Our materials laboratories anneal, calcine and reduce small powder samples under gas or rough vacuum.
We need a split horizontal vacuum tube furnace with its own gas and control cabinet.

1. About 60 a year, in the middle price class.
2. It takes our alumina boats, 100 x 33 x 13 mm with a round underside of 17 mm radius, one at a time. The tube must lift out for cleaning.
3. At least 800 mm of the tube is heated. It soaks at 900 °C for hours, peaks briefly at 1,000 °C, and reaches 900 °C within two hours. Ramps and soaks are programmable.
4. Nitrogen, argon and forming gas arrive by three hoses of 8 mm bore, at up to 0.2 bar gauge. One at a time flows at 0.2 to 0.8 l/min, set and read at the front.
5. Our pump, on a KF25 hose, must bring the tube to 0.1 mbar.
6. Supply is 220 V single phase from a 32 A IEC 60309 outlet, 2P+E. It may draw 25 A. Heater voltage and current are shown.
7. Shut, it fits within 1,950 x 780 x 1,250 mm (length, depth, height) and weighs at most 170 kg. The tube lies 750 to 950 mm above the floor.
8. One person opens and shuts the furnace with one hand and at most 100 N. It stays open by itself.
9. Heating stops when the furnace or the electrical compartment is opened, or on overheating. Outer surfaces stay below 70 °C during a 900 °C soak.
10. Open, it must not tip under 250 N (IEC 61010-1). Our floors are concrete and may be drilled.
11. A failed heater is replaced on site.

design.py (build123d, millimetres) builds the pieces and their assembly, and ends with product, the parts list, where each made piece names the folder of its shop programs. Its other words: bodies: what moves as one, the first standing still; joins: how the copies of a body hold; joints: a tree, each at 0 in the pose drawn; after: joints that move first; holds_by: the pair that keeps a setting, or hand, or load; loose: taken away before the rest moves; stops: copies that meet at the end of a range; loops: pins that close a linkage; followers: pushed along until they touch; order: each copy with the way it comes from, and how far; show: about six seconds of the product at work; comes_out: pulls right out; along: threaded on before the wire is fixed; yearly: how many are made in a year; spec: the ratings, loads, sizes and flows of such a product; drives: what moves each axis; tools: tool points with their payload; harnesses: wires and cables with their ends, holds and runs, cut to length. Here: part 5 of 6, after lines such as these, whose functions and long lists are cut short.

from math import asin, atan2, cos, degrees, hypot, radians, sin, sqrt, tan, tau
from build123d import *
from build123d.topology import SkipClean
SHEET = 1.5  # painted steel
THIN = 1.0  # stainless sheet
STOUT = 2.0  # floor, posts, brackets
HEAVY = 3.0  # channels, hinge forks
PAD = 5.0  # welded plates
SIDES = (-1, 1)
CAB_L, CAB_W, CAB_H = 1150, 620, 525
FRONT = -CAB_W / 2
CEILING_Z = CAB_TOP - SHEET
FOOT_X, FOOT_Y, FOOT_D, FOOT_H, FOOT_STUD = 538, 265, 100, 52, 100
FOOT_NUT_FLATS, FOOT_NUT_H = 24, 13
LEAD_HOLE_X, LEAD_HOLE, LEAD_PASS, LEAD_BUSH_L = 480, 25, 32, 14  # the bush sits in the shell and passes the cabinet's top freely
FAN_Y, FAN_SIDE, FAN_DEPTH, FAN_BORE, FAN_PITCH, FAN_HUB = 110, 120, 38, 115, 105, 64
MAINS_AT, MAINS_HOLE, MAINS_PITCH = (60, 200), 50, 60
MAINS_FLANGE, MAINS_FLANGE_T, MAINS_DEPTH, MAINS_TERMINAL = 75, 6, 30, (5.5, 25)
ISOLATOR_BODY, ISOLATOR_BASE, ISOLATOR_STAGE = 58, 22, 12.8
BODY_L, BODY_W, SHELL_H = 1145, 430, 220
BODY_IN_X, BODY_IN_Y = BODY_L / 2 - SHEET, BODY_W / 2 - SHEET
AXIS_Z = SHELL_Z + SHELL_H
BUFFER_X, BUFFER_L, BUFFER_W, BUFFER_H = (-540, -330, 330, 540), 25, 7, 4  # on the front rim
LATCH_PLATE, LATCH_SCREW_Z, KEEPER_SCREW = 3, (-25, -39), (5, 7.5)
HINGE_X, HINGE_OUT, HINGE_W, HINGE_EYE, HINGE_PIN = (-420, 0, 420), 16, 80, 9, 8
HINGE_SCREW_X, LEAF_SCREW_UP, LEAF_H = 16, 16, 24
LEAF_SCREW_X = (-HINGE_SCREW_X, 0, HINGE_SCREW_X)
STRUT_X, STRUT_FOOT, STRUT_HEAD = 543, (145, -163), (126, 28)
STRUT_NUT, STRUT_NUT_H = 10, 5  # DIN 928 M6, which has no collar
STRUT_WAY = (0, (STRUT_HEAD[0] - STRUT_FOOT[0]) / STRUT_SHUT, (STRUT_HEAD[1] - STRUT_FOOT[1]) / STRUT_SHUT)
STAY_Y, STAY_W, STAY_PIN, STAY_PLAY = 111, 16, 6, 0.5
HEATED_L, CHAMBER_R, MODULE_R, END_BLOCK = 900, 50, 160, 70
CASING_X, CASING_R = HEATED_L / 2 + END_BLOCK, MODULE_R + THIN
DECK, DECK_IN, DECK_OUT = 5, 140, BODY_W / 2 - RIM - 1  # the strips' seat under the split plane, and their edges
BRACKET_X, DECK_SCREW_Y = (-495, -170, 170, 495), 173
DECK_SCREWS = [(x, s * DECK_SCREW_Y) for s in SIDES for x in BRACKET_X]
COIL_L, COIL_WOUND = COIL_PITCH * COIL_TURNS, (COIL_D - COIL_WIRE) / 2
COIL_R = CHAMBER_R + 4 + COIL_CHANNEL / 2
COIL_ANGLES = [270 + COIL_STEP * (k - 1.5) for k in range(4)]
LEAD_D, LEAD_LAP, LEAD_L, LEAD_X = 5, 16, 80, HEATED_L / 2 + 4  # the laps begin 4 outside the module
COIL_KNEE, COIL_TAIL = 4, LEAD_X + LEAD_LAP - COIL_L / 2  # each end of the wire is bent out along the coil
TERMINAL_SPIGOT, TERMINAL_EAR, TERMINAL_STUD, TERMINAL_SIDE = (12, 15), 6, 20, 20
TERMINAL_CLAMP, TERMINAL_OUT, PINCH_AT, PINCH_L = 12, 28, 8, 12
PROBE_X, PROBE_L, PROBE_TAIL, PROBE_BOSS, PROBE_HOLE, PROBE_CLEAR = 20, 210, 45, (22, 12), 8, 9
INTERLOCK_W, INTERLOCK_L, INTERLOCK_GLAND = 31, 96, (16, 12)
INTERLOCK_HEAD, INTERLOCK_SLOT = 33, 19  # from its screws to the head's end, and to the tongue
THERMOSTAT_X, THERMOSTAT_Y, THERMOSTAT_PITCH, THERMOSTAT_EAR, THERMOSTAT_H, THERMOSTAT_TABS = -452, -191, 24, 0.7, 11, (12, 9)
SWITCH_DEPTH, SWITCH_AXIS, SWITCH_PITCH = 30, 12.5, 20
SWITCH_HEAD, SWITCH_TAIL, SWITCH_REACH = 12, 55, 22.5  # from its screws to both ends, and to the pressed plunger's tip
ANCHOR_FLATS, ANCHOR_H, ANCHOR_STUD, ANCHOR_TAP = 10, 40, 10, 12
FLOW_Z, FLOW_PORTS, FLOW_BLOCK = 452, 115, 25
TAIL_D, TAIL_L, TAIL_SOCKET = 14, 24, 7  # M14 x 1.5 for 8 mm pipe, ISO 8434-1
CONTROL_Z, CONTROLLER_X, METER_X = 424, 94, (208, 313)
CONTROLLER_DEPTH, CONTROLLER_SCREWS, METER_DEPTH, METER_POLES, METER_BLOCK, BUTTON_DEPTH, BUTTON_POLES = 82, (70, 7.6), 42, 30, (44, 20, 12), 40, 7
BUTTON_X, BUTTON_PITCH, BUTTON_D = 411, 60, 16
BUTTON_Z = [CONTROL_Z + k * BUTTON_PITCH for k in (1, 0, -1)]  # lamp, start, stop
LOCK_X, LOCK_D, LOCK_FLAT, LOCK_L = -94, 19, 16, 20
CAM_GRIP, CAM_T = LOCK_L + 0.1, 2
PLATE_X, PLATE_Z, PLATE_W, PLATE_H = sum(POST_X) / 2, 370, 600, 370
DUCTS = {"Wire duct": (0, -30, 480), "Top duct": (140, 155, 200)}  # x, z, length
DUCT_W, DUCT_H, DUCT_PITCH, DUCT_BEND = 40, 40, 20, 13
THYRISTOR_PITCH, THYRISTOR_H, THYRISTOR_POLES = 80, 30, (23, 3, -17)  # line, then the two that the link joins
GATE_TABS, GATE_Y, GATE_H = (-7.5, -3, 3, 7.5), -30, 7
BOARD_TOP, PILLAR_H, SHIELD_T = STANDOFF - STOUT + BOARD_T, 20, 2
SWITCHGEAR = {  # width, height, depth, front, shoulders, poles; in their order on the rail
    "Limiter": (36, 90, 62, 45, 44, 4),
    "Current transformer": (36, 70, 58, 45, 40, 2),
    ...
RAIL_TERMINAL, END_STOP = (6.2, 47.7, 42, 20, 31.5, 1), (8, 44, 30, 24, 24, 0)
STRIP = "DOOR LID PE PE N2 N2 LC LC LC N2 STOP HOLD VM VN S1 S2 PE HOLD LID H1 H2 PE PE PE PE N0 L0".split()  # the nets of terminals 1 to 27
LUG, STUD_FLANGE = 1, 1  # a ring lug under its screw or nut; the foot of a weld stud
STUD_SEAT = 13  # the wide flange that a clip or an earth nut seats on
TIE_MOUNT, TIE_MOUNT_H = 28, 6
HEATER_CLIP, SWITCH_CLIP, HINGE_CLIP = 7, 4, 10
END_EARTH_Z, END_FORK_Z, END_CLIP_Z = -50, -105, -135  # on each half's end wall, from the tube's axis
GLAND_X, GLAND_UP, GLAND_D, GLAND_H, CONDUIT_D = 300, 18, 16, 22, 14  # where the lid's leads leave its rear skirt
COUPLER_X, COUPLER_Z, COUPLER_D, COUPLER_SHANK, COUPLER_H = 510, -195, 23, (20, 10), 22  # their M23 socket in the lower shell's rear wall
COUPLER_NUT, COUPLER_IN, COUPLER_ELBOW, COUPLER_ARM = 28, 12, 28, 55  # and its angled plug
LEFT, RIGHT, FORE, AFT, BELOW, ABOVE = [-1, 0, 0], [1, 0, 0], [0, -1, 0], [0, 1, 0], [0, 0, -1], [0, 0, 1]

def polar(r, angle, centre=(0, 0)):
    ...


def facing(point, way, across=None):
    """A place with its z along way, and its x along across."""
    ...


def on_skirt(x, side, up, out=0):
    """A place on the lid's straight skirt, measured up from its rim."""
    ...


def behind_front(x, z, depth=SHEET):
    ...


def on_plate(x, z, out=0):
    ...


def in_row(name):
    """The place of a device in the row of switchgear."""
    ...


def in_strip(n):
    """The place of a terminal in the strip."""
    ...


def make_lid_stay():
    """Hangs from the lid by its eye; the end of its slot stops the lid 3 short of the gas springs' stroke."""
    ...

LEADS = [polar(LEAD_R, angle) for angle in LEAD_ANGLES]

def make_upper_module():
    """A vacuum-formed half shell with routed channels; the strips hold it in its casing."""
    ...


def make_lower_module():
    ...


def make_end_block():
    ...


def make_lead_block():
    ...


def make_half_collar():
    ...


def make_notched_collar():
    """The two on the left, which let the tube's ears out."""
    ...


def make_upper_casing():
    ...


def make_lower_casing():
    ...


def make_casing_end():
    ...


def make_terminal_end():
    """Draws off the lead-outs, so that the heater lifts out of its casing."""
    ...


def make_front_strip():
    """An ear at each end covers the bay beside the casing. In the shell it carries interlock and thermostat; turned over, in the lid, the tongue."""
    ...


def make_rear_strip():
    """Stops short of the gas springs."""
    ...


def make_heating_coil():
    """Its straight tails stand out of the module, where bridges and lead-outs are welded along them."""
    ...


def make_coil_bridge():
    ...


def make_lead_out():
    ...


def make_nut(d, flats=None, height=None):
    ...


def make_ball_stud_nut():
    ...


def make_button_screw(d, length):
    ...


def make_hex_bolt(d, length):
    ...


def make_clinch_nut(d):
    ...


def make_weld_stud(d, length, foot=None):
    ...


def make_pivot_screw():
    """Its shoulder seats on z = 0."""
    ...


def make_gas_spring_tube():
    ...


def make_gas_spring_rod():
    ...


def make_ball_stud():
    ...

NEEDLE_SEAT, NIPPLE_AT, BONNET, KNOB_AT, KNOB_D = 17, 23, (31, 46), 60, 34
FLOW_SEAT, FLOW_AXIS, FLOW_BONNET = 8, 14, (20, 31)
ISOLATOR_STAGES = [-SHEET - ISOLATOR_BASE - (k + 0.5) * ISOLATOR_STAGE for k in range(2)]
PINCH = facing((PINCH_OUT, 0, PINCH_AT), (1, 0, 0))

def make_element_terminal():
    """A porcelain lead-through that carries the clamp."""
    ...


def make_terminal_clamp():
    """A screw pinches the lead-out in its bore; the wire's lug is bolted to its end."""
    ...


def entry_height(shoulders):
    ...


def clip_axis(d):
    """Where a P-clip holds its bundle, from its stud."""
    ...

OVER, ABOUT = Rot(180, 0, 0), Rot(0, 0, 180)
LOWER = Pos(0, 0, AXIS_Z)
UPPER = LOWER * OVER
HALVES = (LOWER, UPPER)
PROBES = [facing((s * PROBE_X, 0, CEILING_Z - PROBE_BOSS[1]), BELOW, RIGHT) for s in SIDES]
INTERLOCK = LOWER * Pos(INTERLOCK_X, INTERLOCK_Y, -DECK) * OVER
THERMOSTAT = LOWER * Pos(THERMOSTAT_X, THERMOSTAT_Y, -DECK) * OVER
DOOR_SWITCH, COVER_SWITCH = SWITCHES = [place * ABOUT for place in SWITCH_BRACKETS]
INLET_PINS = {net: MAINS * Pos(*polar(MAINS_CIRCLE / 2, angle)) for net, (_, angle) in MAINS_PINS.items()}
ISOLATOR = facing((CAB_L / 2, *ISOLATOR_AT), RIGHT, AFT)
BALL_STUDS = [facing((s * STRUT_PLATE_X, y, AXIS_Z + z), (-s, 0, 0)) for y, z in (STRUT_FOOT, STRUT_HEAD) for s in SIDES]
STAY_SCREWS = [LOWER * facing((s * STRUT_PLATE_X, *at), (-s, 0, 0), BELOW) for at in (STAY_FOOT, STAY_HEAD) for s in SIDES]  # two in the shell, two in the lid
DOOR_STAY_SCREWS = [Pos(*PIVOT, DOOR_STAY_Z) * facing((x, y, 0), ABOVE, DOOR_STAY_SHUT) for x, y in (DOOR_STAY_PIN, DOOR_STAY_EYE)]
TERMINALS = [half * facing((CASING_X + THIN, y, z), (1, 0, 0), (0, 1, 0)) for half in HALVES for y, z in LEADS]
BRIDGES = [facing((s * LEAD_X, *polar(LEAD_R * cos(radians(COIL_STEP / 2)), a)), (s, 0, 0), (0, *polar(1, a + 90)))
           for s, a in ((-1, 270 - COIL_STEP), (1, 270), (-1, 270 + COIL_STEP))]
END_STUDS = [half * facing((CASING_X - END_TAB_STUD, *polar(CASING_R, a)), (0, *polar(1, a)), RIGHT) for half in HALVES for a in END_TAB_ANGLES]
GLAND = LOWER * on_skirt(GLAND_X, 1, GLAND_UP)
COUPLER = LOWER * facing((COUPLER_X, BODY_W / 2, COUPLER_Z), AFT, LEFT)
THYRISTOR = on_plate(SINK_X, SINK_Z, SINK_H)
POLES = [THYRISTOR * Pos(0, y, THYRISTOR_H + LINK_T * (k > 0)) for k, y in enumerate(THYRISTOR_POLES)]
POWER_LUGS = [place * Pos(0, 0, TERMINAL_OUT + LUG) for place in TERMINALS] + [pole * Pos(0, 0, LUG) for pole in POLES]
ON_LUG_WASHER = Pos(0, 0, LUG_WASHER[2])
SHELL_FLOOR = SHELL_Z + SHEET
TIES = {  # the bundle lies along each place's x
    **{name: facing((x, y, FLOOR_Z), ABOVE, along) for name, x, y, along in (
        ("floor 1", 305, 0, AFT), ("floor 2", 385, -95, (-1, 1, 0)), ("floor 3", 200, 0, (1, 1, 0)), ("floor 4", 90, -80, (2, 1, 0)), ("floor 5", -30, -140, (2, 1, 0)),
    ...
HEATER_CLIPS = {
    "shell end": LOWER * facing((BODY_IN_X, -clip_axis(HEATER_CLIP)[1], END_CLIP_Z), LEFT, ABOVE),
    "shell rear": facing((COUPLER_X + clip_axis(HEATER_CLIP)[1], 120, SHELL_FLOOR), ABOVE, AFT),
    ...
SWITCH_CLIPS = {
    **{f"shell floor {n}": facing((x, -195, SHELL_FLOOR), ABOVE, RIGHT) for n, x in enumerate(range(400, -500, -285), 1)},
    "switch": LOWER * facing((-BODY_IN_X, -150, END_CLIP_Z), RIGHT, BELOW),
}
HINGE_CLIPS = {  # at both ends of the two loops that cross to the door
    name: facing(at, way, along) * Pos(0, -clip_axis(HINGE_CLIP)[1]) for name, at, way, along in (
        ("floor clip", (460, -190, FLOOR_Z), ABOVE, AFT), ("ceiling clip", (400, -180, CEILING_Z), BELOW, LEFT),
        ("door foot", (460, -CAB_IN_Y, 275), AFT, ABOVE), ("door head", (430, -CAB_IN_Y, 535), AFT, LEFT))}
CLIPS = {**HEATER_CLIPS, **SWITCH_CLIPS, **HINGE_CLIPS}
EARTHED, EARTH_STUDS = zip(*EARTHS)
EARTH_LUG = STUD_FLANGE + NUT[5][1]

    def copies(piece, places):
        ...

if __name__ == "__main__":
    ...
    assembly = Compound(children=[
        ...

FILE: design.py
        *copies(make_button_screw(5, 10), [LOWER * on_skirt(x + u, 1, LEAF_SCREW_UP, HEAVY) for x in HINGE_X for u in LEAF_SCREW_X]),  # Leaf screw
        *copies(make_ball_stud(), BALL_STUDS),  # Ball stud
        *copies(make_ball_stud_nut(), [stud * Pos(0, 0, -PAD - STRUT_NUT_H) for stud in BALL_STUDS]),  # Ball stud nut
        *copies(make_gas_spring_rod(), [LOWER * facing((s * STRUT_X, *STRUT_FOOT), STRUT_WAY, (s, 0, 0)) for s in SIDES]),  # Gas spring rod
        *copies(make_gas_spring_tube(), [LOWER * facing((s * STRUT_X, *STRUT_HEAD), -Vector(STRUT_WAY), (s, 0, 0)) for s in SIDES]),  # Gas spring tube
        *copies(make_pivot_screw(), STAY_SCREWS + DOOR_STAY_SCREWS),  # Stay screw
        *copies(make_lid_stay(), [place * Pos(0, 0, STAY_PLAY) for place in STAY_SCREWS[2:]]),  # Lid stay

        LOWER * make_lower_casing(),  # Lower casing-1
        UPPER * make_upper_casing(),  # Upper casing-1
        *copies(make_casing_end(), [half * ABOUT * Pos(CASING_X, 0) for half in HALVES]),  # Casing end
        *copies(make_terminal_end(), [half * Pos(CASING_X, 0) for half in HALVES]),  # Terminal end
        *copies(make_weld_stud(5, 10, STUD_SEAT), END_STUDS),  # Casing stud
        *copies(make_nut(5), [place * Pos(0, 0, STUD_FLANGE + THIN) for place in END_STUDS]),  # Casing nut
        LOWER * make_lower_module(),  # Lower module-1
        UPPER * make_upper_module(),  # Upper module-1
        *copies(make_end_block(), [half * ABOUT * Pos(HEATED_L / 2, 0) for half in HALVES]),  # End block
        *copies(make_lead_block(), [half * Pos(HEATED_L / 2, 0) for half in HALVES]),  # Lead block
        *copies(make_notched_collar(), [half * ABOUT * Pos(HEATED_L / 2, 0) for half in HALVES]),  # Notched collar

        *copies(make_half_collar(), [half * Pos(HEATED_L / 2, 0) for half in HALVES]),  # Half collar
        *copies(make_heating_coil(), [half * facing((-COIL_L / 2, *polar(COIL_R, a)), (1, 0, 0), (0, *polar(1, a))) for half in HALVES for a in COIL_ANGLES]),  # Heating coil
        *copies(make_coil_bridge(), [half * place for half in HALVES for place in BRIDGES]),  # Coil bridge
        *copies(make_lead_out(), [half * facing((LEAD_X, y, z), (1, 0, 0)) for half in HALVES for y, z in LEADS]),  # Lead out
        *copies(make_element_terminal(), TERMINALS),  # Element terminal
        *copies(make_terminal_clamp(), TERMINALS),  # Terminal clamp
        *copies(make_hex_bolt(4, PINCH_L), [place * PINCH for place in TERMINALS]),  # Pinch screw
        *copies(make_hex_bolt(5, 8), [place * ON_LUG_WASHER for place in POWER_LUGS[:len(TERMINALS)]]),  # Lug bolt
        *copies(make_weld_stud(4, 12), [place * Pos(0, -TERMINAL_STUD) for place in TERMINALS]),  # Terminal stud
        *copies(make_nut(4), [place * Pos(0, -TERMINAL_STUD, TERMINAL_EAR) for place in TERMINALS]),  # Terminal nut
        *copies(make_front_strip(), [half * Pos(0, DECK_SCREW_Y, -DECK) for half in (LOWER * ABOUT, UPPER)]),  # Front strip
        *copies(make_rear_strip(), [half * Pos(0, DECK_SCREW_Y, -DECK) for half in (LOWER, UPPER * ABOUT)]),  # Rear strip
        *copies(make_button_screw(4, 8), [half * Pos(x, y, SHEET - DECK) for half in HALVES for x, y in DECK_SCREWS]),  # Strip screw
        *copies(make_clinch_nut(4), [half * Pos(x, y, -DECK - THIN - STOUT) * OVER for half in HALVES for x, y in DECK_SCREWS]),  # Strip nut
    ])


# ---------------------------------------------------------------- Product

PAINT = "#c9c8c8 paint"
DC01, S235, FIBRE, KANTHAL = "steel DC01", "mild steel S235", "ceramic fibre board", "kanthal FeCrAl"
ALUMINIUM, COPPER, POLYCARBONATE = "aluminium 6063-T6", "copper ETP", "PC V0"
S304, S310, S316, S17_4PH = "stainless steel 304", "stainless steel 310", "stainless steel 316", "stainless steel 17-4PH"
HANDS = (("left", -1, 1), ("right", 1, 2))  # name, side, copy
VALVE_NAMES = ("inlet 1", "inlet 2", "inlet 3", "exhaust")
VALVE_TURN, FLOW_TURN, VACUUM_TURN = 3 * 360, 4 * 360, 5 * 360
STRIP_COPIES = [f"Earth terminal-{STRIP[:n].count(net)}" if net == "PE" else f"Rail terminal-{n - STRIP[:n].count('PE')}" for n, net in enumerate(STRIP, 1)]
STRIP_BARS = [copy.replace("Earth terminal", "Earth bar").replace("Rail terminal", "Terminal bar") for copy in STRIP_COPIES]
CLIP_COPIES = {name: f"{piece}-{n}" for piece, places in (("Heater clip", HEATER_CLIPS), ("Switch clip", SWITCH_CLIPS), ("Hinge clip", HINGE_CLIPS))
               for n, name in enumerate(places, 1)}
THROUGH_DOOR = [[0, 0, -150], [0, -CAB_W, 0]]
COLLARS = {n: [f"Notched collar-{n}", f"Half collar-{n}"] for n in (1, 2)}  # of each half, left and right
BUFFERS = [f"Lid buffer-{n}" for n in range(1, len(BUFFER_X) + 1)]
GAS_WAY = [*[f"{name}-1" for name in ("Process tube", "Tube cap", "Tube flange", "Closure", "Manifold", "Riser pipe", "Supply pipe", "Feed pipe", "Link pipe")],
           *[f"Pipe stub-{n}" for n in range(1, 5)]]


def made(material, finish, *names):
    return {name: {"folder": name.lower().replace(" ", "_"), "material": material, "finish": finish} for name in names}


def standard(bought, *names, **more):
    return {name: {"bought": bought, **more} for name in names}


def unit(bought, *parts):
    """A bought unit; each part is a name, material, finish, grams and any threads."""
    return {name: {"bought": bought, "material": material, "finish": finish, "grams": grams, **({"threads": threads} if threads else {})}
            for name, material, finish, grams, *threads in parts}


def thread(male, d, pitch, start, end, place=Location()):
    return {"male": male, "d": d, "pitch": pitch, "from": list((place * Pos(0, 0, start)).position), "to": list((place * Pos(0, 0, end)).position)}


def each(name, count=1, first=1):
    return [f"{name}-{k}" for k in range(first, first + count)]


def ones(*names, n=1):
    return [f"{name}-{n}" for name in names]


def joined(how, host, *guests):
    return [[copy, host, how] for group in guests for copy in group]


def paired(how, these, those):
    return [[a, b, how] for a, b in zip(these, those)]


def put(names, way=None, travel=40, **more):
    return {"put": [names] if isinstance(names, str) else names, **({"from": list(way), "travel": travel} if way else {}), **more}


def group(name, *steps):
    return {"group": name, "steps": list(steps)}


def normal(place, sign=1):
    return list(place.z_axis.direction * sign)


def latches(lever, hasp):
    return {f"{hand} {part}": angle for hand, _, _ in HANDS for part, angle in (("lever", lever), ("hasp", hasp))}


def seal_steps(size):
    return [group(f"KF{size}", put(f"KF{size} ring-1"), put(f"KF{size} seal-1", RIGHT)), put(f"@KF{size}", RIGHT)]


def clamp_steps(size):
    # The jaws come hinged together and swing shut round the flanges
    return [put(f"KF{size} jaw-1", ABOVE), put(f"KF{size} jaw-2", BELOW), put(f"KF{size} bolt-1", AFT)]


def key_steps(key, n):
    return [group(key, put(each(key, 2)), put(f"Key ring-{n}", in_place="opened")), put(f"@{key}", FORE)]


def mounts(where):
    return [f"Tie mount-{n}" for n, name in enumerate(TIES, 1) if name.startswith(where)]


def earth_parts(n):
    return [f"Earth stud-{n}", f"Earth nut-{2 * n - 1}", f"Lock washer-{n}", f"Earth nut-{2 * n}"]


def earth_steps(n):
    return [put(copy, normal(EARTH_STUDS[n - 1]), 20) for copy in earth_parts(n)]


def clip_parts(*numbers):
    return [copy for n in numbers for copy in (f"Clip stud-{n}", list(CLIP_COPIES.values())[n - 1], f"Clip nut-{n}")]


def stud_steps(earth_numbers, clip_numbers, through=LOWER.position):
    """The studs are welded, the weldment is coated, and then nuts and clips go on; each comes in through a free point."""
    sets = [(earth_parts(n), EARTH_STUDS[n - 1]) for n in earth_numbers] + [(clip_parts(n), list(CLIPS.values())[n - 1]) for n in clip_numbers]
    steps = [[put(copy, path=[normal(place, 18), list(Vector(through) - place.position)]) for copy in parts] for parts, place in sets]
    return [stud for stud, *_ in steps] + [step for _, *rest in steps for step in rest]


def clinched(copy, nuts, side, way):
    """A piece gets its nuts on the press, from that side, before it is welded in."""
    return [group(f"{copy} with nuts", put(copy), put(nuts, side)), put(f"@{copy} with nuts", way)]


def chamber_joins(half, n):
    coils, bridges = each("Heating coil", 4, 4 * n - 3), each("Coil bridge", 3, 3 * n - 2)
    leads, blocks = each("Lead out", 2, 2 * n - 1), ones("End block", "Lead block", n=n)
    return [
        *joined("weld", f"{half} casing-1", [f"Casing end-{n}"], each("Casing stud", 4, 4 * n - 3)),
        *joined("weld", f"Terminal end-{n}", each("Terminal stud", 2, 2 * n - 1)),
        *paired("weld", bridges + bridges + leads, coils[:3] + coils[1:] + coils[::3]),
        *joined("glue", f"{half} module-1", blocks),  # refractory cement for 1260 C, here and at the collars
        *paired("glue", COLLARS[n], blocks),
    ]


def chamber_steps(half, n, mouth):
    """One heating half, built on the bench; mouth is the way that its split face looks."""
    bridges, tabs = each("Coil bridge", 3, 3 * n - 2), range(4 * n - 3, 4 * n + 1)
    return [
        group(f"{half} heater",
              put(f"{half} module-1"),
              put(each("Heating coil", 4, 4 * n - 3), RIGHT, HEATED_L + 2 * COIL_TAIL),
              put(bridges[::2], LEFT),
              put([bridges[1], *each("Lead out", 2, 2 * n - 1)], RIGHT),
              put(f"End block-{n}", LEFT),
              put(f"Lead block-{n}", RIGHT, LEAD_L)),
        group(f"{half} chamber",
              put(f"{half} casing-1"),
              put(f"Casing end-{n}", LEFT),
              *[put(f"Casing stud-{k}", normal(END_STUDS[k - 1])) for k in tabs],
              put(f"@{half} heater", mouth, 170),
              put(f"Terminal end-{n}", RIGHT),
              *[put(f"Casing nut-{k}", normal(END_STUDS[k - 1])) for k in tabs],
              put(each("Terminal stud", 2, 2 * n - 1), RIGHT),
              *earth_steps(5 + 2 * n),
              *[put(ones("Element terminal", "Terminal clamp", n=k), RIGHT, 70) for k in (2 * n - 1, 2 * n)],
              put(each("Terminal nut", 2, 2 * n - 1), RIGHT),
              put(each("Pinch screw", 2, 2 * n - 1), normal(TERMINALS[2 * n - 1] * PINCH), 20)),
    ]


def hatch_steps(n):
    """With the chamber in its shell, the lugs are bolted on through the hatches, and these are covered."""
    counts = {"Lug washer": 2, "Lug bolt": 2, "Hatch cover": 2, "Hatch washer": 4, "Hatch screw": 4}
    return [put(each(name, count, count * (n - 1) + 1), RIGHT) for name, count in counts.items()]


def strip_steps(n, mouth):
    return [put(copies, mouth) for copies in (COLLARS[n], f"@front strip {n}", f"Rear strip-{n}", each("Strip screw", 8, 8 * n - 7))]


# ---------------------------------------------------------------- Wiring

MAINS_AMPS, HEATER_AMPS, CONTROL_AMPS, METER_AMPS = 20, 19.3, 0.5, 3.2
FAN_OUT = 45  # under the terminal strip
ELEMENT_LEAD = 150
GEAR_PINS = {  # the piece, its pins along the top, and along the bottom
    "B1": ("Limiter", "K+ K- 3 4", "L N 11 14"),
    "T1": ("Current transformer", "S1 S2", "P1 P2"),
    "F2": ("Meter fuse", "2 4", "1 3"),
    "F1": ("Fuse holder", "1", "2"),
    "K1": ("Contactor", "A1 13 1 3 5", "A2 14 2 4 6"),
    "Q2": ("Control breaker", "3 1", "4 2"),
    "Q1": ("Main breaker", "4 2", "3 1"),
}


def spot(place, x=0, y=0, z=0):
    return list((place * Pos(x, y, z)).position)


def entry(pin):
    """The copy, the mouth and the side (1 is the top) of a device's pin; a terminal such as X7 has pin 1 below and pin 2 above."""
    tag, label = pin.split(".")
    if tag in GEAR_PINS:
        name, top, bottom = GEAR_PINS[tag]
        copy, place, size = f"{name}-1", in_row(name), SWITCHGEAR[name]
    else:
        n, top, bottom = int(tag[1:]), "2", "1"
        copy, place, size = STRIP_BARS[n - 1], in_strip(n), RAIL_TERMINAL
    side = 1 if label in top.split() else -1
    k = (top if side > 0 else bottom).split().index(label)
    width, height, _, _, shoulders, poles = size
    return copy, spot(place, width * ((k + 0.5) / poles - 0.5), side * height / 2, entry_height(shoulders)), side


def end(copy, by, out, pins, **more):
    middle = sum(map(Vector, pins.values()), Vector()) / len(pins)
    return {"on": copy, "by": by, "at": list(middle), "out": list(out), "pins": pins, **more}


def ferrules(*pins):
    copy, _, side = entry(pins[0])
    return end(copy, "ferrule", [0, 0, side], {pin.split(".")[1]: entry(pin)[1] for pin in pins})


def after(copy, places):
    """Ends or holds that are made fast once this copy is in."""
    return {name: {**place, "after": copy} for name, place in places.items()}


def from_strip(first, last, harness, **when):
    """The harness with its fan-out, from breakout X to the lower side of these terminals."""
    ends = {f"X{n}": {**ferrules(f"X{n}.1"), **when} for n in range(first, last + 1)}
    mouths = [Vector(terminal["at"]) for terminal in ends.values()]
    return {**harness, "ends": {**ends, **harness["ends"]},
            "holds": {"X": fork((mouths[0] + mouths[-1]) / 2 - (0, 0, FAN_OUT), ABOVE), **harness["holds"]},
            "runs": [*harness["runs"], *[run("X", 0, name, dressed=True) for name in ends]]}


def lug(copy, d, place, out=None):
    return end(copy, f"ring M{d}", out or place.x_axis.direction, {"1": spot(place)}, row=normal(place))


def earth(n):
    return lug(f"Earth stud-{n}", 5, EARTH_STUDS[n - 1] * Pos(0, 0, EARTH_LUG))


def on_switch(copy, place):
    """The contact that is closed while the plunger is pressed."""
    return end(copy, "ferrule", -place.y_axis.direction, {pin: spot(place, 2 * s, -SWITCH_TAIL, SWITCH_AXIS) for pin, s in zip(("13", "14"), SIDES)})


def ties(d, *names):
    return {name: {"tie": mounts(name)[0], "at": spot(TIES[name], z=TIE_MOUNT_H + d / 2), "along": list(TIES[name].x_axis.direction)} for name in names}


def clips(d, *names):
    return {name: {"by": CLIP_COPIES[name], "at": spot(CLIPS[name] * Pos(0, 0, STUD_FLANGE), *clip_axis(d)), "along": list(CLIPS[name].x_axis.direction)} for name in names}


def fork(at, along):
    return {"at": list(at), "along": list(along)}


def run(*via, **how):
    return {"via": list(via), **how}


def wires(kind, amps, *chains):
    """Each chain is a net and the pins that it joins, one wire from each to the next."""
    return [[net, a, b, kind, *[amps] * bool(amps)] for net, *pins in map(str.split, chains) for a, b in zip(pins, pins[1:])]


def panel_harness():
    """The wiring of the mounting plate: each wire enters a duct by the slot nearest to its pin; two wires on one pin are of one size, and share a twin ferrule."""
    links = [
        *wires("4 mm2 silicone brown", HEATER_AMPS, "L0 X27.2 Q1.1", "L1 Q1.2 K1.5", "L2 K1.6 F1.1", "L3 F1.2 line.1", "L4 load.1 T1.P1", "H1 T1.P2 X20.2"),
        *wires("4 mm2 silicone blue", HEATER_AMPS, "N0 X26.2 Q1.3", "N1 Q1.4 K1.1", "H2 K1.2 X21.2"),
        *wires("4 mm2 silicone brown", CONTROL_AMPS, "L1 Q1.2 Q2.1", "L4 tap.1 F2.1"),
        *wires("4 mm2 silicone blue", CONTROL_AMPS, "N1 Q1.4 Q2.3", "H2 K1.2 F2.3"),
        *wires("0.75 mm2 red", CONTROL_AMPS, "LC Q2.2 X9.2", "LC X8.2 B1.L", "LC X7.2 board.1", "VM F2.2 X13.2",
               "STOP X11.2 K1.13", "HOLD X12.2 K1.14 X18.2", "LID X19.2 X2.2", "DOOR X1.2 B1.11", "COIL B1.14 K1.A1"),
        *wires("0.75 mm2 blue", CONTROL_AMPS, "N2 Q2.4 X6.2 X10.2 K1.A2", "N2 B1.N X5.2 board.3", "VN F2.4 X14.2"),
        *wires("1.5 mm2 black", METER_AMPS, "S1 T1.S1 X15.2", "S2 T1.S2 X16.2"),
    ]
    ends = {name: lug(screw, 5, pole) for name, screw, pole in zip(("line", "tap", "load"), each("Pole screw", 3), POLES)}
    ends["board"] = {"board": "Trigger board-1", "ref": "J1", "out": ABOVE}
    groups = {}
    for pin in sorted({pin for link in links for pin in link[1:3] if pin.split(".")[0] not in ends}, key=lambda pin: entry(pin)[1]):
        _, mouth, side = entry(pin)
        tag = pin.split(".")[0]
        duct = "Top duct" if side > 0 and tag in GEAR_PINS else "Wire duct"
        groups.setdefault((duct, DUCT_PITCH * round((mouth[0] - PLATE_X) / DUCT_PITCH), -side, tag), []).append(pin)
    branches, named = [("Wire duct", -160, -1, 0, "board"), ("Wire duct", -80, 1, 0, "thyristors")], {}
    for (duct, x, side, tag), pins in groups.items():
        name = f"{tag} " + "/".join(pin.split(".")[1] for pin in pins) if tag in GEAR_PINS else tag
        ends[name] = ferrules(*pins)
        lane = 0 if tag in GEAR_PINS else 0.8 * (ends[name]["at"][0] - PLATE_X - x)  # the strip's wires share a slot, one in front of the other
        branches.append((duct, x, side, lane, name))
        named |= {pin: pin.replace(tag, name, 1) for pin in pins}
    holds, trunks = {"thyristors": fork(spot(on_plate(-80, 40, 45)), ABOVE)}, {}
    runs = [run("thyristors", length, name) for name, length in (("line", 135), ("tap", 125), ("load", 115))]
    for duct, (_, z, _) in DUCTS.items():
        stops = sorted({x for where, x, *_ in branches if where == duct})[1:]  # the first slot's wires go on to the second
        trunks[duct] = [f"{duct} {x}" for x in stops]
        holds |= {f"{duct} {x}": fork(spot(on_plate(x + DUCT_BEND, z, DUCT_H / 2)), RIGHT) for x in stops}
        runs += [run(a, 0, b, **{"in": f"{duct}-1"}) for a, b in zip(trunks[duct], trunks[duct][1:])]
        runs += [run(f"{duct} {max(x, stops[0])}", 0, spot(on_plate(x, z, DUCT_H / 2)), spot(on_plate(x, z + side * (DUCT_W / 2 + 4), DUCT_H / 2 + lane)), name, dressed=True)
                 for where, x, side, lane, name in branches if where == duct]
    bow = [spot(on_plate(x, z, DUCT_H / 2)) for x, z in ((250, -30), (285, 10), (285, 115), (250, 155))]
    runs.append(run(trunks["Wire duct"][-1], 310, *bow, trunks["Top duct"][-1], cover="spiral"))
    return {"name": "Panel", "after": "Live jumper-1", "ends": ends, "holds": holds, "runs": runs,
            "wires": [[net, named.get(a, a), named.get(b, b), *rest] for net, a, b, *rest in links]}


GLASS_BRAID = {"cover": "white braid"}


def element_lugs(*numbers):
    return {f"E{n}": lug(f"Terminal clamp-{n}", 5, TERMINALS[n - 1] * Pos(0, 0, TERMINAL_OUT) * Rot(0, 0, -90 - 30 * s)) for n, s in zip(numbers, SIDES)}


def element_runs(start, half, *numbers):
    """Each lead has a loop, by which its lug is drawn out of the hatch."""
    return [run(start, ELEMENT_LEAD, spot(half, 545, s * 35, -85), spot(half, 535, s * 55, -95), f"E{n}") for n, s in zip(numbers, SIDES)]


def end_fork(half):
    return fork(spot(half, BODY_IN_X - 8, 0, END_FORK_Z), ABOVE)


def furnace_harness():
    """PTFE wire in glass braid, as it lies in the air jacket; it is clipped into the lower shell before the chamber goes in."""
    tail = INTERLOCK_HEAD - INTERLOCK_L - INTERLOCK_GLAND[1]
    return {
        "name": "Furnace", "after": "Fork screw-1",
        "ends": {"shell": earth(3), **after("@Lower chamber", element_lugs(1, 2)),
                 # the interlock's two opening contacts are linked in series inside it
                 "interlock": end("Lid switch body-1", "ferrule", AFT, {pin: spot(INTERLOCK, 2 * s, tail, INTERLOCK_W / 2) for pin, s in zip(("11", "22"), SIDES)}),
                 "thermostat": end("Jacket thermostat-1", "spade 6.3", BELOW, {pin: spot(THERMOSTAT, s * THERMOSTAT_TABS[0] / 2, 0, THERMOSTAT_H + 1) for pin, s in zip("12", SIDES)}),
                 "socket": end("Lid socket-1", "ferrule", FORE, {pin: spot(COUPLER, *polar(6, 120 * k), -COUPLER_SHANK[1]) for k, pin in enumerate("135")})},
        "holds": {**clips(HEATER_CLIP, "shell end", "shell rear"), **clips(SWITCH_CLIP, *SWITCH_CLIPS), **after("Shell bolt-4", ties(8.5, "back 3", "back 4")),
                  "bush": fork((LEAD_HOLE_X, 0, SHELL_FLOOR + 15), ABOVE), "lower": end_fork(LOWER), "corner": fork((-485, -185, SHELL_FLOOR + 6), LEFT)},
        "runs": [
            run("X", 145, [345, 100, 165], [360, 130, 165], "back 3", 300, "back 4", 270, [440, 115, 585], [470, 40, 580], [LEAD_HOLE_X, 0, 615], "bush", **GLASS_BRAID),
            run("bush", 130, [505, 0, 685], [550, 0, 690], "shell end", 31, "lower", **GLASS_BRAID),
            run("bush", 150, [488, 30, 685], [505, 85, 658], "shell rear", 85, "socket", **GLASS_BRAID),
            run("bush", 255, [480, -30, 685], [455, -170, 655], "shell floor 1", 290, "shell floor 2", 290, "shell floor 3", 290, "shell floor 4",
                31, "corner", 145, [-525, -165, 665], [-560, -140, 695], "switch", 235, [-550, -110, 760], [-540, -45, 775], [-535, -60, 835], "interlock", **GLASS_BRAID),
            run("corner", 265, [-525, -190, 690], [-470, -192, 735], [-435, -192, 775], "thermostat", **GLASS_BRAID),  # both with slack to lift their strip
            *element_runs("lower", LOWER, 1, 2), run("lower", 46, "shell"),
        ],
        "wires": [
            *wires("4 mm2 PTFE brown", HEATER_AMPS, "H1 X20.1 E1.1", "MID E2.1 socket.1"),
            *wires("4 mm2 PTFE blue", HEATER_AMPS, "H2 socket.5 X21.1"),
            *wires("4 mm2 PTFE green-yellow", 0, "PE X22.1 shell.1", "PE X23.1 socket.3"),
            *wires("0.75 mm2 PTFE red", CONTROL_AMPS, "HOLD X18.1 interlock.11", "SHUT interlock.22 thermostat.1", "LID thermostat.2 X19.1"),
        ],
    }


def lid_harness():
    """Laid in the lid on the bench. It crosses the hinge outside, in conduit, and plugs into the lower shell; the earth contact makes first."""
    plug = {"on": "Lid socket-1", "drawn": "Lid plug-1", "by": "M23 6", "at": spot(COUPLER, COUPLER_ARM, 0, COUPLER_H + COUPLER_ELBOW), "out": LEFT}
    return {
        "name": "Lid", "after": "Leaf screw-1",
        "ends": {"lid": earth(4), **after("@Upper chamber", element_lugs(3, 4)), **after("Lid plug-1", {"plug": plug})},
        "holds": {**clips(HEATER_CLIP, "lid rear", "lid side", "lid top", "lid end"), "upper": end_fork(UPPER),
                  "gland": {"by": "Conduit gland-1", "at": spot(GLAND, z=GLAND_H / 2), "along": normal(GLAND)}},
        "runs": [
            run("plug", 370, [370, 275, 690], [310, 290, 790], [GLAND_X, 280, 870], "gland", cover="conduit 10"),
            run("gland", 110, [GLAND_X, 180, 900], "lid rear", 120, [325, 160, 985], "lid side", 140, "lid top", 150, [550, 80, 1035], [562, 30, 1040], "lid end", 31, "upper", **GLASS_BRAID),
            *element_runs("upper", UPPER, 3, 4), run("upper", 46, "lid"),
        ],
        "wires": [*wires("4 mm2 PTFE brown", HEATER_AMPS, "MID plug.1 E3.1"), *wires("4 mm2 PTFE blue", HEATER_AMPS, "H2 E4.1 plug.5"),
                  *wires("4 mm2 PTFE green-yellow", 0, "PE plug.3 lid.1")],
    }


def on_controller(column, **rows):
    span, pitch = CONTROLLER_SCREWS
    return end("Controller case-1", "ferrule", AFT,
               {pin: spot(behind_front(CONTROLLER_X + column * span / 2, CONTROL_Z + (row - 5.5) * pitch, CONTROLLER_DEPTH)) for pin, row in rows.items()})


def door_harness():
    ends = {"earth": earth(2), "controller": on_controller(1, L=1, N=2)}
    for name, copy, z in zip(("lamp", "start", "stop"), ["Lamp body-1", *each("Button body", 2)], BUTTON_Z):
        ends[name] = end(copy, "ferrule", AFT, {pin: spot(behind_front(BUTTON_X + s * BUTTON_POLES / 2, z, BUTTON_DEPTH)) for pin, s in zip("12", SIDES)})
    for name, copy, x in zip(("volts", "amps"), each("Meter case", 2), METER_X):
        block = behind_front(x, CONTROL_Z - METER_BLOCK[1] / 2, METER_DEPTH + METER_BLOCK[2] / 2)
        ends[name] = end(copy, "ferrule", BELOW, {pin: spot(block, s * METER_POLES / 2) for pin, s in zip("12", SIDES)})
    y = FRONT + 14
    return {
        "name": "Door", "after": "Cam screw-1", "ends": ends,
        "holds": {**ties(11, "floor 1", "floor 2"), **clips(HINGE_CLIP, "floor clip", "door foot"), **ties(6, "door 1", "door 3"), **ties(8, "door 2"), **ties(4, "door 4"),
                  **{name: fork((460, y, z), ABOVE) for name, z in (("hinge", 305), ("by stop", 345), ("by start", 410))},
                  **{name: fork((x, y, 330), RIGHT) for name, x in (("by amps", 345), ("by volts", 240))}},
        "runs": [
            run("X", 145, [300, 80, 140], "floor 1", 135, "floor 2", 130, "floor clip", 280, [445, -245, 145], [420, -245, 200], "door foot", 31, "hinge", cover="spiral"),
            run("hinge", 42, "by stop", 42, "door 1", 27, "by start", 145, [445, -240, 475], "lamp"),
            run("hinge", 95, "door 2", 32, "by amps", 75, "door 3", 37, "by volts", 60, "door 4", 190, [145, -260, 335], [130, -195, 370], "controller"),
            run("by stop", 125, [440, -235, 362], "stop"),
            run("by start", 125, [440, -235, 424], "start"),
            run("hinge", 85, "earth"), run("by amps", 100, "amps"), run("by volts", 100, "volts"),
        ],
        "wires": [
            *wires("0.75 mm2 flex red", CONTROL_AMPS, "LC X9.1 stop.1 lamp.1 controller.L", "STOP start.1 stop.2 X11.1", "HOLD start.2 X12.1", "VM X13.1 volts.2"),
            *wires("0.75 mm2 flex blue", CONTROL_AMPS, "N2 X10.1 lamp.2 controller.N", "VN X14.1 volts.1"),
            *wires("1.5 mm2 flex black", METER_AMPS, "S1 X15.1 amps.1", "S2 X16.1 amps.2"),
            *wires("2.5 mm2 flex green-yellow", 0, "PE X17.1 earth.1"),
        ],
    }


def fan_harness():
    ends = {name: end(f"Fan frame-{n}", "lead", RIGHT, {pin: [FAN_SIDE / 2, s * FAN_Y, CEILING_Z - FAN_DEPTH / 2 + 3 * k] for k, pin in enumerate(("L", "N", "PE"), -1)})
            for n, (name, s) in enumerate(zip(("front", "rear"), SIDES), 1)}
    return {
        "name": "Fans", "after": "Plate screw-1", "ends": ends,
        "holds": {**ties(7, "back 1", "back 2"), **ties(5, "ceiling 1"), "top": fork((120, 132, 560), ABOVE)},
        "runs": [run("X", 150, [240, 100, 165], [220, 130, 165], "back 1", 280, "back 2", 75, "top", cover="ties"),
                 run("top", 95, "rear"), run("top", 215, [115, 90, 615], "ceiling 1", 100, "front", cover="ties")],
        "wires": [*wires("0.75 mm2 red", 0.14, "LC X7.1 front.L", "LC X8.1 rear.L"), *wires("0.75 mm2 blue", 0.14, "N2 X5.1 front.N", "N2 X6.1 rear.N"),
                  *wires("0.75 mm2 green-yellow", 0, "PE X3.1 front.PE", "PE X4.1 rear.PE")],
    }


def probe_tail(n):
    return end(f"Thermocouple-{n}", "lead", BELOW, {pin: spot(PROBES[n - 1], s, 0, PROBE_TAIL) for pin, s in zip("12", SIDES)})


def probe_cable(n, to, plus, minus):
    return {"kind": "2x0.22 screened cable, type K extension", "d": 4, "from": "probe", "to": to,
            "cores": [[f"TC{n}+", "1", plus, "green"], [f"TC{n}-", "2", minus, "white"]]}


def signal_harness():
    """Runs under the ceiling, away from the mains."""
    return {
        "name": "Signals", "after": "Cam screw-1",
        "ends": {"probe": probe_tail(2), "board": {"board": "Trigger board-1", "ref": "J2", "out": LEFT}, "controller": on_controller(-1, KP=10, KN=9, OUT=8, COM=7)},
        "holds": {**ties(4, "plate 1", "plate 2", "ceiling 2", "ceiling 3", "ceiling 4", "ceiling 5"), **ties(8, "door 5", "door 6"),
                  **clips(HINGE_CLIP, "ceiling clip", "door head"), "joined": fork((340, -180, CEILING_Z - 12), RIGHT)},
        "runs": [
            run("board", 120, "plate 1", 190, "plate 2", 250, [-95, 90, 595], "ceiling 2", 245, [-95, -180, 624], "ceiling 3", 220, "ceiling 4", 160, "joined"),
            run("probe", 260, [55, 0, 530], [130, -10, 585], "ceiling 5", 205, "joined"),
            run("joined", 62, "ceiling clip", 340, [490, -190, 600], [510, -260, 545], "door head", 145, "door 5", 145, "door 6",
                295, [75, -270, 535], [60, -185, 510], [60, -175, 460], "controller", cover="spiral"),
        ],
        "cables": [probe_cable(2, "controller", "KP", "KN"),
                   {"kind": "2x0.22 screened cable", "d": 4, "from": "controller", "to": "board", "cores": [["DEMAND", "OUT", "1", "brown", 0.02], ["GND", "COM", "2", "white", 0.02]]}],
    }


def gate_harness(n, *nets):
    tabs = {net: spot(THYRISTOR, x, GATE_Y, THYRISTOR_H + 1) for net, x in zip(nets, GATE_TABS[2 * n - 2:])}
    return {
        "name": f"Gate {n}", "after": "Duct cover-1",
        "ends": {"board": {"board": "Trigger board-1", "ref": f"J{n + 2}", "out": RIGHT}, "tabs": end("Thyristor module-1", "spade 2.8", FORE, tabs)},
        "runs": [run("board", 275 + 25 * n, [100 + 15 * n, 85, 265], [55 + 20 * n, 45, 340], [15 * n, 0, 415], "tabs", cover="twisted")],
        "wires": [[net, f"board.{k}", f"tabs.{net}", f"0.5 mm2 600 V {'yellow' if net[0] == 'G' else 'red'}", 0.15] for k, net in enumerate(nets, 1)],
    }


def on_isolator(side, *pins):
    """One pole in each stage: the lower terminals (side -1) take the supply."""
    return end("Isolator body-1", "ferrule", AFT, {pin: spot(ISOLATOR, ISOLATOR_BODY / 2, side * ISOLATOR_BODY / 4, z) for pin, z in zip(pins, ISOLATOR_STAGES)})


def mains_harness():
    """Live and neutral go through the isolator; the earth wire goes straight to its terminal."""
    pins = {"L": "Inlet pin-1", "N": "Inlet pin-2", "PE": "Inlet earth pin-1"}
    return {
        "name": "Mains", "after": "Isolator screw-1",
        "ends": {**{net: end(pin, "ferrule", LEFT, {"1": spot(INLET_PINS[net], z=-MAINS_TERMINAL[1])}) for net, pin in pins.items()},
                 "line": on_isolator(-1, "1", "3"), "load": on_isolator(1, "2", "4")},
        "holds": {**ties(10, "plate 3"), "parted": fork((490, *MAINS_AT), LEFT), "joined": fork((425, 70, 165), (-1, 0, -1))},
        "runs": [*[run(net, 60, "parted") for net in pins], run("parted", 85, "joined"),
                 run("parted", 225, [460, 50, 235], [480, 25, 290], [535, 0, 305], "line", cover="sleeve"),
                 run("load", 215, [535, 10, 335], [490, 85, 315], "plate 3", 120, "joined", 100, [390, 90, 150], "X", cover="sleeve")],
        "wires": [*wires("4 mm2 silicone brown", MAINS_AMPS, "L L.1 line.1", "L0 load.2 X27.1"),
                  *wires("4 mm2 silicone blue", MAINS_AMPS, "N N.1 line.3", "N0 load.4 X26.1"),
                  *wires("4 mm2 silicone green-yellow", 0, "PE PE.1 X25.1")],
    }


def door_switch_harness():
    """The switches of door and rear cover, in series."""
    return {
        "name": "Door switch", "after": "Bracket screw-1",
        "ends": {"switch": on_switch("Door switch body-1", DOOR_SWITCH), "cover": on_switch("Door switch body-2", COVER_SWITCH)},
        "holds": ties(5, "floor 3", "floor 4", "floor 5", "floor 6", "floor 7"),
        "runs": [run("X", 150, [230, 70, 135], "floor 3", 145, "floor 4", 140, "floor 5", 195, [-85, -165, 165], [-95, -185, 225], "switch", cover="sleeve"),
                 run("X", 170, [205, 103, 140], "floor 6", 150, "floor 7", 192, [-85, 172, 165], [-95, 187, 225], "cover", cover="sleeve")],
        "wires": wires("0.75 mm2 red", CONTROL_AMPS, "LID X2.1 switch.13", "COVER switch.14 cover.13", "DOOR cover.14 X1.1"),
    }


def earth_strap(name, fitted, n, *way):
    """From this earth stud, where it goes on at the bench, to the next, once its piece is fitted."""
    return {"name": name, "after": f"Earth nut-{2 * n}", "ends": {"piece": earth(n), **after(fitted, {"frame": earth(n + 1)})},
            "runs": [run("piece", *way, "frame")], "wires": wires("4 mm2 PTFE green-yellow", 0, "PE piece.1 frame.1")}


HARNESSES = [
    from_strip(25, 27, mains_harness()),
    {"name": "Cabinet earth", "after": "Plate screw-1", "ends": {"X24": ferrules("X24.1"), "stud": earth(1)},
     "runs": [run("X24", 160, [360, 80, 135], "stud")], "wires": wires("4 mm2 green-yellow", 0, "PE X24.1 stud.1")},
    earth_strap("Tube earth", "@tube", 5, 210, [645, 75, 825], [600, 95, 765]),  # slack for the tube's growth
    earth_strap("Lower casing earth", "@Lower chamber", 7, 100, [546, -145, AXIS_Z - 85]),
    earth_strap("Upper casing earth", "@Upper chamber", 9, 100, [546, -145, AXIS_Z + 85]),
    earth_strap("Cover earth", "@cover", 11, 330, [505, 250, 180], [500, 190, 140]),  # slack to set the cover down
    {"name": "Limiter probe", "after": "Thermocouple-1", "ends": {"probe": probe_tail(1), "limiter": ferrules("B1.K+", "B1.K-")}, "holds": ties(4, "ceiling 6"),
     "runs": [run("probe", 250, [15, 22, 530], [90, 25, 580], "ceiling 6", 210, [200, 50, 600], "limiter")], "cables": [probe_cable(1, "limiter", "K+", "K-")]},
    panel_harness(),
    from_strip(18, 23, furnace_harness(), after="Shell bolt-4"),
    lid_harness(),
    from_strip(9, 17, door_harness()),
    from_strip(3, 8, fan_harness()),
    from_strip(1, 2, door_switch_harness()),
    signal_harness(),
    gate_harness(1, "K1", "G1"),
    gate_harness(2, "G2", "K2"),
]

product = {
    "name": "Split horizontal vacuum tube furnace",
    "yearly": 60,
    "pieces": {
        **made(DC01, PAINT, "Cabinet shell", "Cabinet floor", "Left wall", "Right wall", "Partition", "Post", "Jamb", "Door", "Gas panel", "Rear cover"),
        **made(DC01, PAINT, "Lower shell", "Shell end", "Shell hatch wall", "Shell bracket", "Lid skin", "Lid end", "Lid hatch wall", "Lid bracket", "Hatch cover"),
        **made(S235, PAINT, "Base channel", "Top bearer", "Pivot plate", "Spacer", "Shell pad", "Shell strut plate", "Lid strut plate", "Fork pad", "Leaf pad", "Probe boss"),
        **made(S235, PAINT, "Shell rib", "Lid rib", "Anchor rib", "Handle pad", "Door bar", "Stay bracket"),
        **made(S235, "zinc steel", "Hinge fork", "Hinge leaf"),
        **made(DC01, "zinc steel", "Switch bracket"),
        **made(S304, "#4f4a43 polished stainless steel", "Guard"),
        **made(S304, "stainless steel", "Handle", "Hinge pin", "Lower casing", "Upper casing", "Casing end", "Terminal end", "Front strip", "Rear strip", "Closure", "Tube rest", "Lid stay", "Door stay"),
        **made(S310, "stainless steel", "Process tube", "Tube cap", "Tube flange", "Tube ear", "Plug rod", "Plug hook"),
        **made(S316, "stainless steel", "Manifold", "Manifold cap", "Pipe stub", "Riser pipe", "Supply pipe", "Feed pipe", "Link pipe", "Panel sleeve"),
        **made(FIBRE, "white", "Lower module", "Upper module", "End block", "Lead block", "Half collar", "Notched collar", "Tube plug"),
        **made(KANTHAL, "dark grey steel", "Heating coil", "Coil bridge", "Lead out"),
        **made("foam", "black rubber", "Air collar"),  # soft silicone foam
        **made("silicone", "black rubber", "Lid buffer"),
        **made("galvanised steel DX51D", "zinc steel", "Mounting plate"),
        **made(ALUMINIUM, "aluminium", "Heat sink"),
        **made(COPPER, "tin", "Thyristor link"),
        **made("FR4", "green", "Trigger board"),
        **made(POLYCARBONATE, "clear", "Board shield"),

        **standard("ISO4017 M4x12", "Pinch screw", material=S304, finish="stainless steel"),
        **standard("ISO7380 M4x6", "Cover screw"),
        **standard("ISO7380 M4x8", "Strip screw", "Latch screw", "Tongue screw", material=S304, finish="stainless steel"),
        **standard("ISO7380 M5x10", "Fork screw", "Leaf screw"),
        **standard("ISO7380 M6x10", "Plate screw"),
        **standard("ISO7380 M6x16", "Handle screw"),
        **standard("ISO7045 M3x5", "Keeper screw", "Guard screw", "Thermostat screw", material=S304, finish="stainless steel"),
        **standard("ISO7045 M3x8", "Board screw"),
        **standard("ISO7045 M4x6", "Rail screw"),
        **standard("ISO7045 M4x8", "Duct screw", "Bracket screw"),
        **standard("ISO7045 M4x8", "Hatch screw", material=S304, finish="stainless steel"),
        **standard("ISO7045 M4x10", "Sink screw"),
        **standard("ISO7045 M4x12", "Wall screw"),
        **standard("ISO7045 M4x16", "Isolator screw"),
        **standard("ISO7045 M4x35", "Switch screw", "Interlock screw"),
        **standard("ISO7045 M4x45", "Fan screw"),
        **standard("ISO7045 M5x10", "Pole screw"),
        **standard("ISO7045 M5x16", "Thyristor screw"),
        **standard("ISO4017 M5x8", "Lug bolt", material=S304, finish="stainless steel"),
        **standard("ISO4017 M6x12", "Anchor bolt", material=S304, finish="stainless steel"),
        **standard("ISO4017 M8x30", "Shell bolt"),
        **standard("ISO4032 M3", "Meter nut"),
        **standard("ISO4032 M4", "Panel nut"),
        **standard("ISO4032 M4", "Terminal nut", "Plug nut", material=S310, finish="stainless steel"),
        **standard("ISO4032 M5", "Clip nut", "Rest nut"),
        **standard("ISO4032 M5", "Earth nut", "Casing nut", material=S304, finish="stainless steel"),
        **standard("ISO4032 M16", "Foot lock nut"),
        **standard("ISO7089 M4", "Bracket washer"),
        **standard("ISO7089 M5", "Rest washer"),
        **standard("ISO7089 M8", "Hinge washer"),
        **standard("CLINCH M3", "Guard nut"),
        **standard("CLINCH M4", "Cover nut", "Fan nut", "Wall nut", "Bracket nut", "Arm nut", "Mounting nut", "Strip nut", "Latch nut", "Hatch nut"),
        **standard("CLINCH M6", "Plate nut"),
        # precipitation-hardened, to clinch in the stainless strips
        **standard("CLINCH M3", "Thermostat nut", material=S17_4PH, finish="stainless steel"),
        **standard("CLINCH M4", "Switch nut", "Tongue nut", material=S17_4PH, finish="stainless steel"),
        **standard("STANDOFF M3x10", "Standoff"),
        **standard("DIN6799 6", "Pin clip"),
        **standard("push-in rubber grommet, hole 16, bore 9, panel 1.5", "Pipe grommet", material="rubber", finish="black rubber", grams=1.4, flexible=True),
        **unit("hardened washer DIN 6340 M8, 8.4 x 23 x 4", ("Shell washer", "zinc steel", "zinc steel", 11)),
        **unit("conduit gland M16 x 1.5 for corrugated conduit 10, nickel-plated brass", ("Conduit gland", "brass", "nickel", 30, thread(True, GLAND_D, 1.5, 0, -6))),
        **unit("lock nut M16 x 1.5, nickel-plated brass", ("Gland nut", "brass", "nickel", 3, thread(False, GLAND_D, 1.5, 0, 3))),
        **unit("lock nut M20 x 1.5, nickel-plated brass", ("Socket nut", "brass", "nickel", 4.5, thread(False, COUPLER_SHANK[0], 1.5, 0, 3))),

        **unit("M23 power socket, 5 + PE, 630 V 28 A, 125 C, panel thread M20 x 1.5", ("Lid socket", "zinc", "nickel", 55,
               thread(True, COUPLER_SHANK[0], 1.5, 0, -COUPLER_SHANK[1]), thread(True, COUPLER_D, 1, COUPLER_H - COUPLER_IN - 2, COUPLER_H))),
        **unit("M23 angled power plug, 5 + PE, 630 V 28 A, 125 C, for conduit 10", ("Lid plug", "zinc", "nickel", 160, thread(False, COUPLER_D, 1, 0, -COUPLER_IN))),
        **unit("self-adhesive cable tie mount 28 x 28", ("Tie mount", "PA6", "white plastic", 2)),
        **unit("P-clip 7 mm, band 12 wide, silicone-lined stainless steel, M5", ("Heater clip", S304, "stainless steel", 5)),
        **unit("P-clip 4 mm, band 12 wide, silicone-lined stainless steel, M5", ("Switch clip", S304, "stainless steel", 4)),
        **unit("P-clip 10 mm, band 12 wide, silicone-lined stainless steel, M5", ("Hinge clip", S304, "stainless steel", 6)),
        **unit("weld stud M5 x 10 with wide flange 13, steel 4.8", ("Clip stud", S235, "steel", 2.4, thread(True, 5, 0.8, 2, 10))),
        **unit("weld stud M5 x 10 with wide flange 13, stainless", ("Casing stud", S304, "stainless steel", 2.4, thread(True, 5, 0.8, STUD_FLANGE, 10))),
        **unit("weld stud M5 x 12 with wide flange 13, steel 4.8", ("Rest stud", S235, "steel", 2.7, thread(True, 5, 0.8, 2, 12))),
        **unit("earthing weld stud M5 x 16 with wide flange 13, stainless", ("Earth stud", S304, "stainless steel", 3.3, thread(True, 5, 0.8, STUD_FLANGE, 16))),
        **unit("toothed lock washer DIN 6797 A 5.3, stainless", ("Lock washer", S304, "stainless steel", 0.2)),
        **unit("toothed lock washer DIN 6797 A 4.3, stainless", *[(name, S304, "stainless steel", 0.1) for name in ("Fan washer", "Hatch washer")]),
        **unit("conical washer DIN 6796, 5.3 x 11 x 1.2, stainless", ("Lug washer", S304, "stainless steel", 0.7)),
        **unit("flanged porcelain bush 24 x 18 x 14", ("Lead bush", "porcelain", "white", 12)),
        **unit("weld nut DIN 929 M16", ("Foot weld nut", S235, "steel", 29, thread(False, 16, 2, 0, FOOT_NUT_H))),
        **unit("square weld nut DIN 928 M6", ("Ball stud nut", S235, "steel", 3, thread(False, 6, 1, 0, STRUT_NUT_H))),
        **unit("weld stud M4 x 25, ISO 13918 PT, steel 4.8", ("Panel stud", S235, "steel", 2, thread(True, 4, 0.7, 2, 25))),
        **unit("weld stud M4 x 12, ISO 13918 PT, stainless", ("Terminal stud", S304, "stainless steel", 1, thread(True, 4, 0.7, 2, 12))),
        **unit("spacing bolt M3, hexagon 5.5 x 20, stud 6, tapped 7 deep, brass",
               ("Shield pillar", "brass", "nickel", 4.4, thread(True, 3, 0.5, 0, -6), thread(False, 3, 0.5, PILLAR_H - 7, PILLAR_H))),
        **unit("spacing bolt M6, hexagon 10 x 40, stud 10, tapped 12 deep, stainless",
               ("Anchor pillar", S304, "stainless steel", 27, thread(True, 6, 1, 0, -ANCHOR_STUD), thread(False, 6, 1, ANCHOR_H - ANCHOR_TAP, ANCHOR_H))),
        **unit("shoulder screw 6 x 4, M5, with locking patch", *[(name, "steel", "blackened steel", 4, thread(True, 5, 0.8, 0, -6)) for name in ("Pivot screw", "Stay screw")]),
        **unit("nylon washer 6.4 x 12 x 2", ("Pivot washer", "PA6", "black plastic", 0.2)),
        **unit("glass-epoxy washer 6.4 x 15 x 1.6", ("Handle washer", "FR4", "light grey plastic", 0.4)),
        **unit("flanged composite bush 8 x 10 x 5.5, flange 15", ("Hinge bush", "bronze with PTFE", "bronze", 2)),
        **unit("levelling foot M16 x 100, base 100 with two holes 9 for floor anchors, 800 kg",
               ("Foot stud", "zinc steel", "zinc steel", 220, thread(True, 16, 2, FOOT_H, FOOT_H + FOOT_STUD)), ("Foot pad", "PA6", "#3a3937 plastic", 90)),
        **unit("toggle latch 70 x 26 with lock, cover hasp, slotted base, 750 N",
               ("Latch base", "zinc", "chrome", 30), ("Latch lever", "steel", "chrome", 32), ("Latch hasp", "steel", "chrome", 17), ("Latch key", "brass", "nickel", 5)),
        **unit("toggle catch plate 20 x 18, two M3", ("Latch keeper", "zinc", "chrome", 18,
               *[thread(False, 3, 0.5, 0, 5, Pos(0, -BODY_W / 2) * on_skirt(s * KEEPER_SCREW[0], 1, KEEPER_SCREW[1])) for s in SIDES])),
        **unit("black cam lock 19 x 20 with cam 35 and two keys",
               ("Lock barrel", "zinc", "black paint", 25, thread(True, LOCK_D, 1, 0, -LOCK_L)), ("Lock nut", "zinc steel", "zinc steel", 4, thread(False, LOCK_D, 1, 0, 4)),
               ("Lock plug", "zinc", "black paint", 18, thread(False, 5, 0.8, 0.2, 7, Pos(0, 0, -CAM_GRIP - CAM_T))),
               ("Lock cam", "zinc steel", "zinc steel", 9), ("Cam screw", "zinc steel", "zinc steel", 2.5, thread(True, 5, 0.8, 0, -6)), ("Door key", "brass", "nickel", 7)),
        **unit("split key ring 22", ("Key ring", "spring steel", "nickel", 1)),
        **unit("gas spring 8/18 for 120 C, 280 N, with a friction piston of 60 N, damped at the end, stroke 100, extended 285, with ball sockets",
               ("Gas spring tube", S235, "black paint", 101), ("Gas spring rod", "steel C45", "chrome", 68)),
        **unit("ball stud 10, M6, DIN 71803", ("Ball stud", "zinc steel", "zinc steel", 9, thread(True, 6, 1, 0, -12.5))),

        **unit("angle needle valve, seat 3, bulkhead tail M14 x 1.5, hose nipple 8, PTFE packing",
               ("Valve body", S316, "stainless steel", 140, thread(True, TAIL_D, 1.5, 0, -TAIL_L), thread(False, 6, 1, *BONNET)),
               ("Valve stem", S316, "stainless steel", 10, thread(True, 6, 1, BONNET[0] - 3, BONNET[1])), ("Valve knob", "bakelite", "black plastic", 17)),
        **unit("panel rotameter 0.1 to 1 l/min with needle valve, ports 115 apart",
               ("Rotameter body", S316, "stainless steel", 300, *[thread(True, TAIL_D, 1.5, 0, -TAIL_L, Pos(0, s * FLOW_PORTS / 2)) for s in SIDES],
                thread(False, 6, 0.75, *FLOW_BONNET, Pos(0, -FLOW_PORTS / 2))),
               ("Rotameter scale", "acrylic", "#b9b95a plastic", 12), ("Rotameter glass", "borosilicate glass 3.3", "clear", 12), ("Rotameter float", S316, "stainless steel", 0.3),
               ("Rotameter cover", "acrylic", "clear", 10), ("Rotameter needle", S316, "stainless steel", 28, thread(True, 6, 0.75, FLOW_BONNET[0] - 3, FLOW_BONNET[1]))),
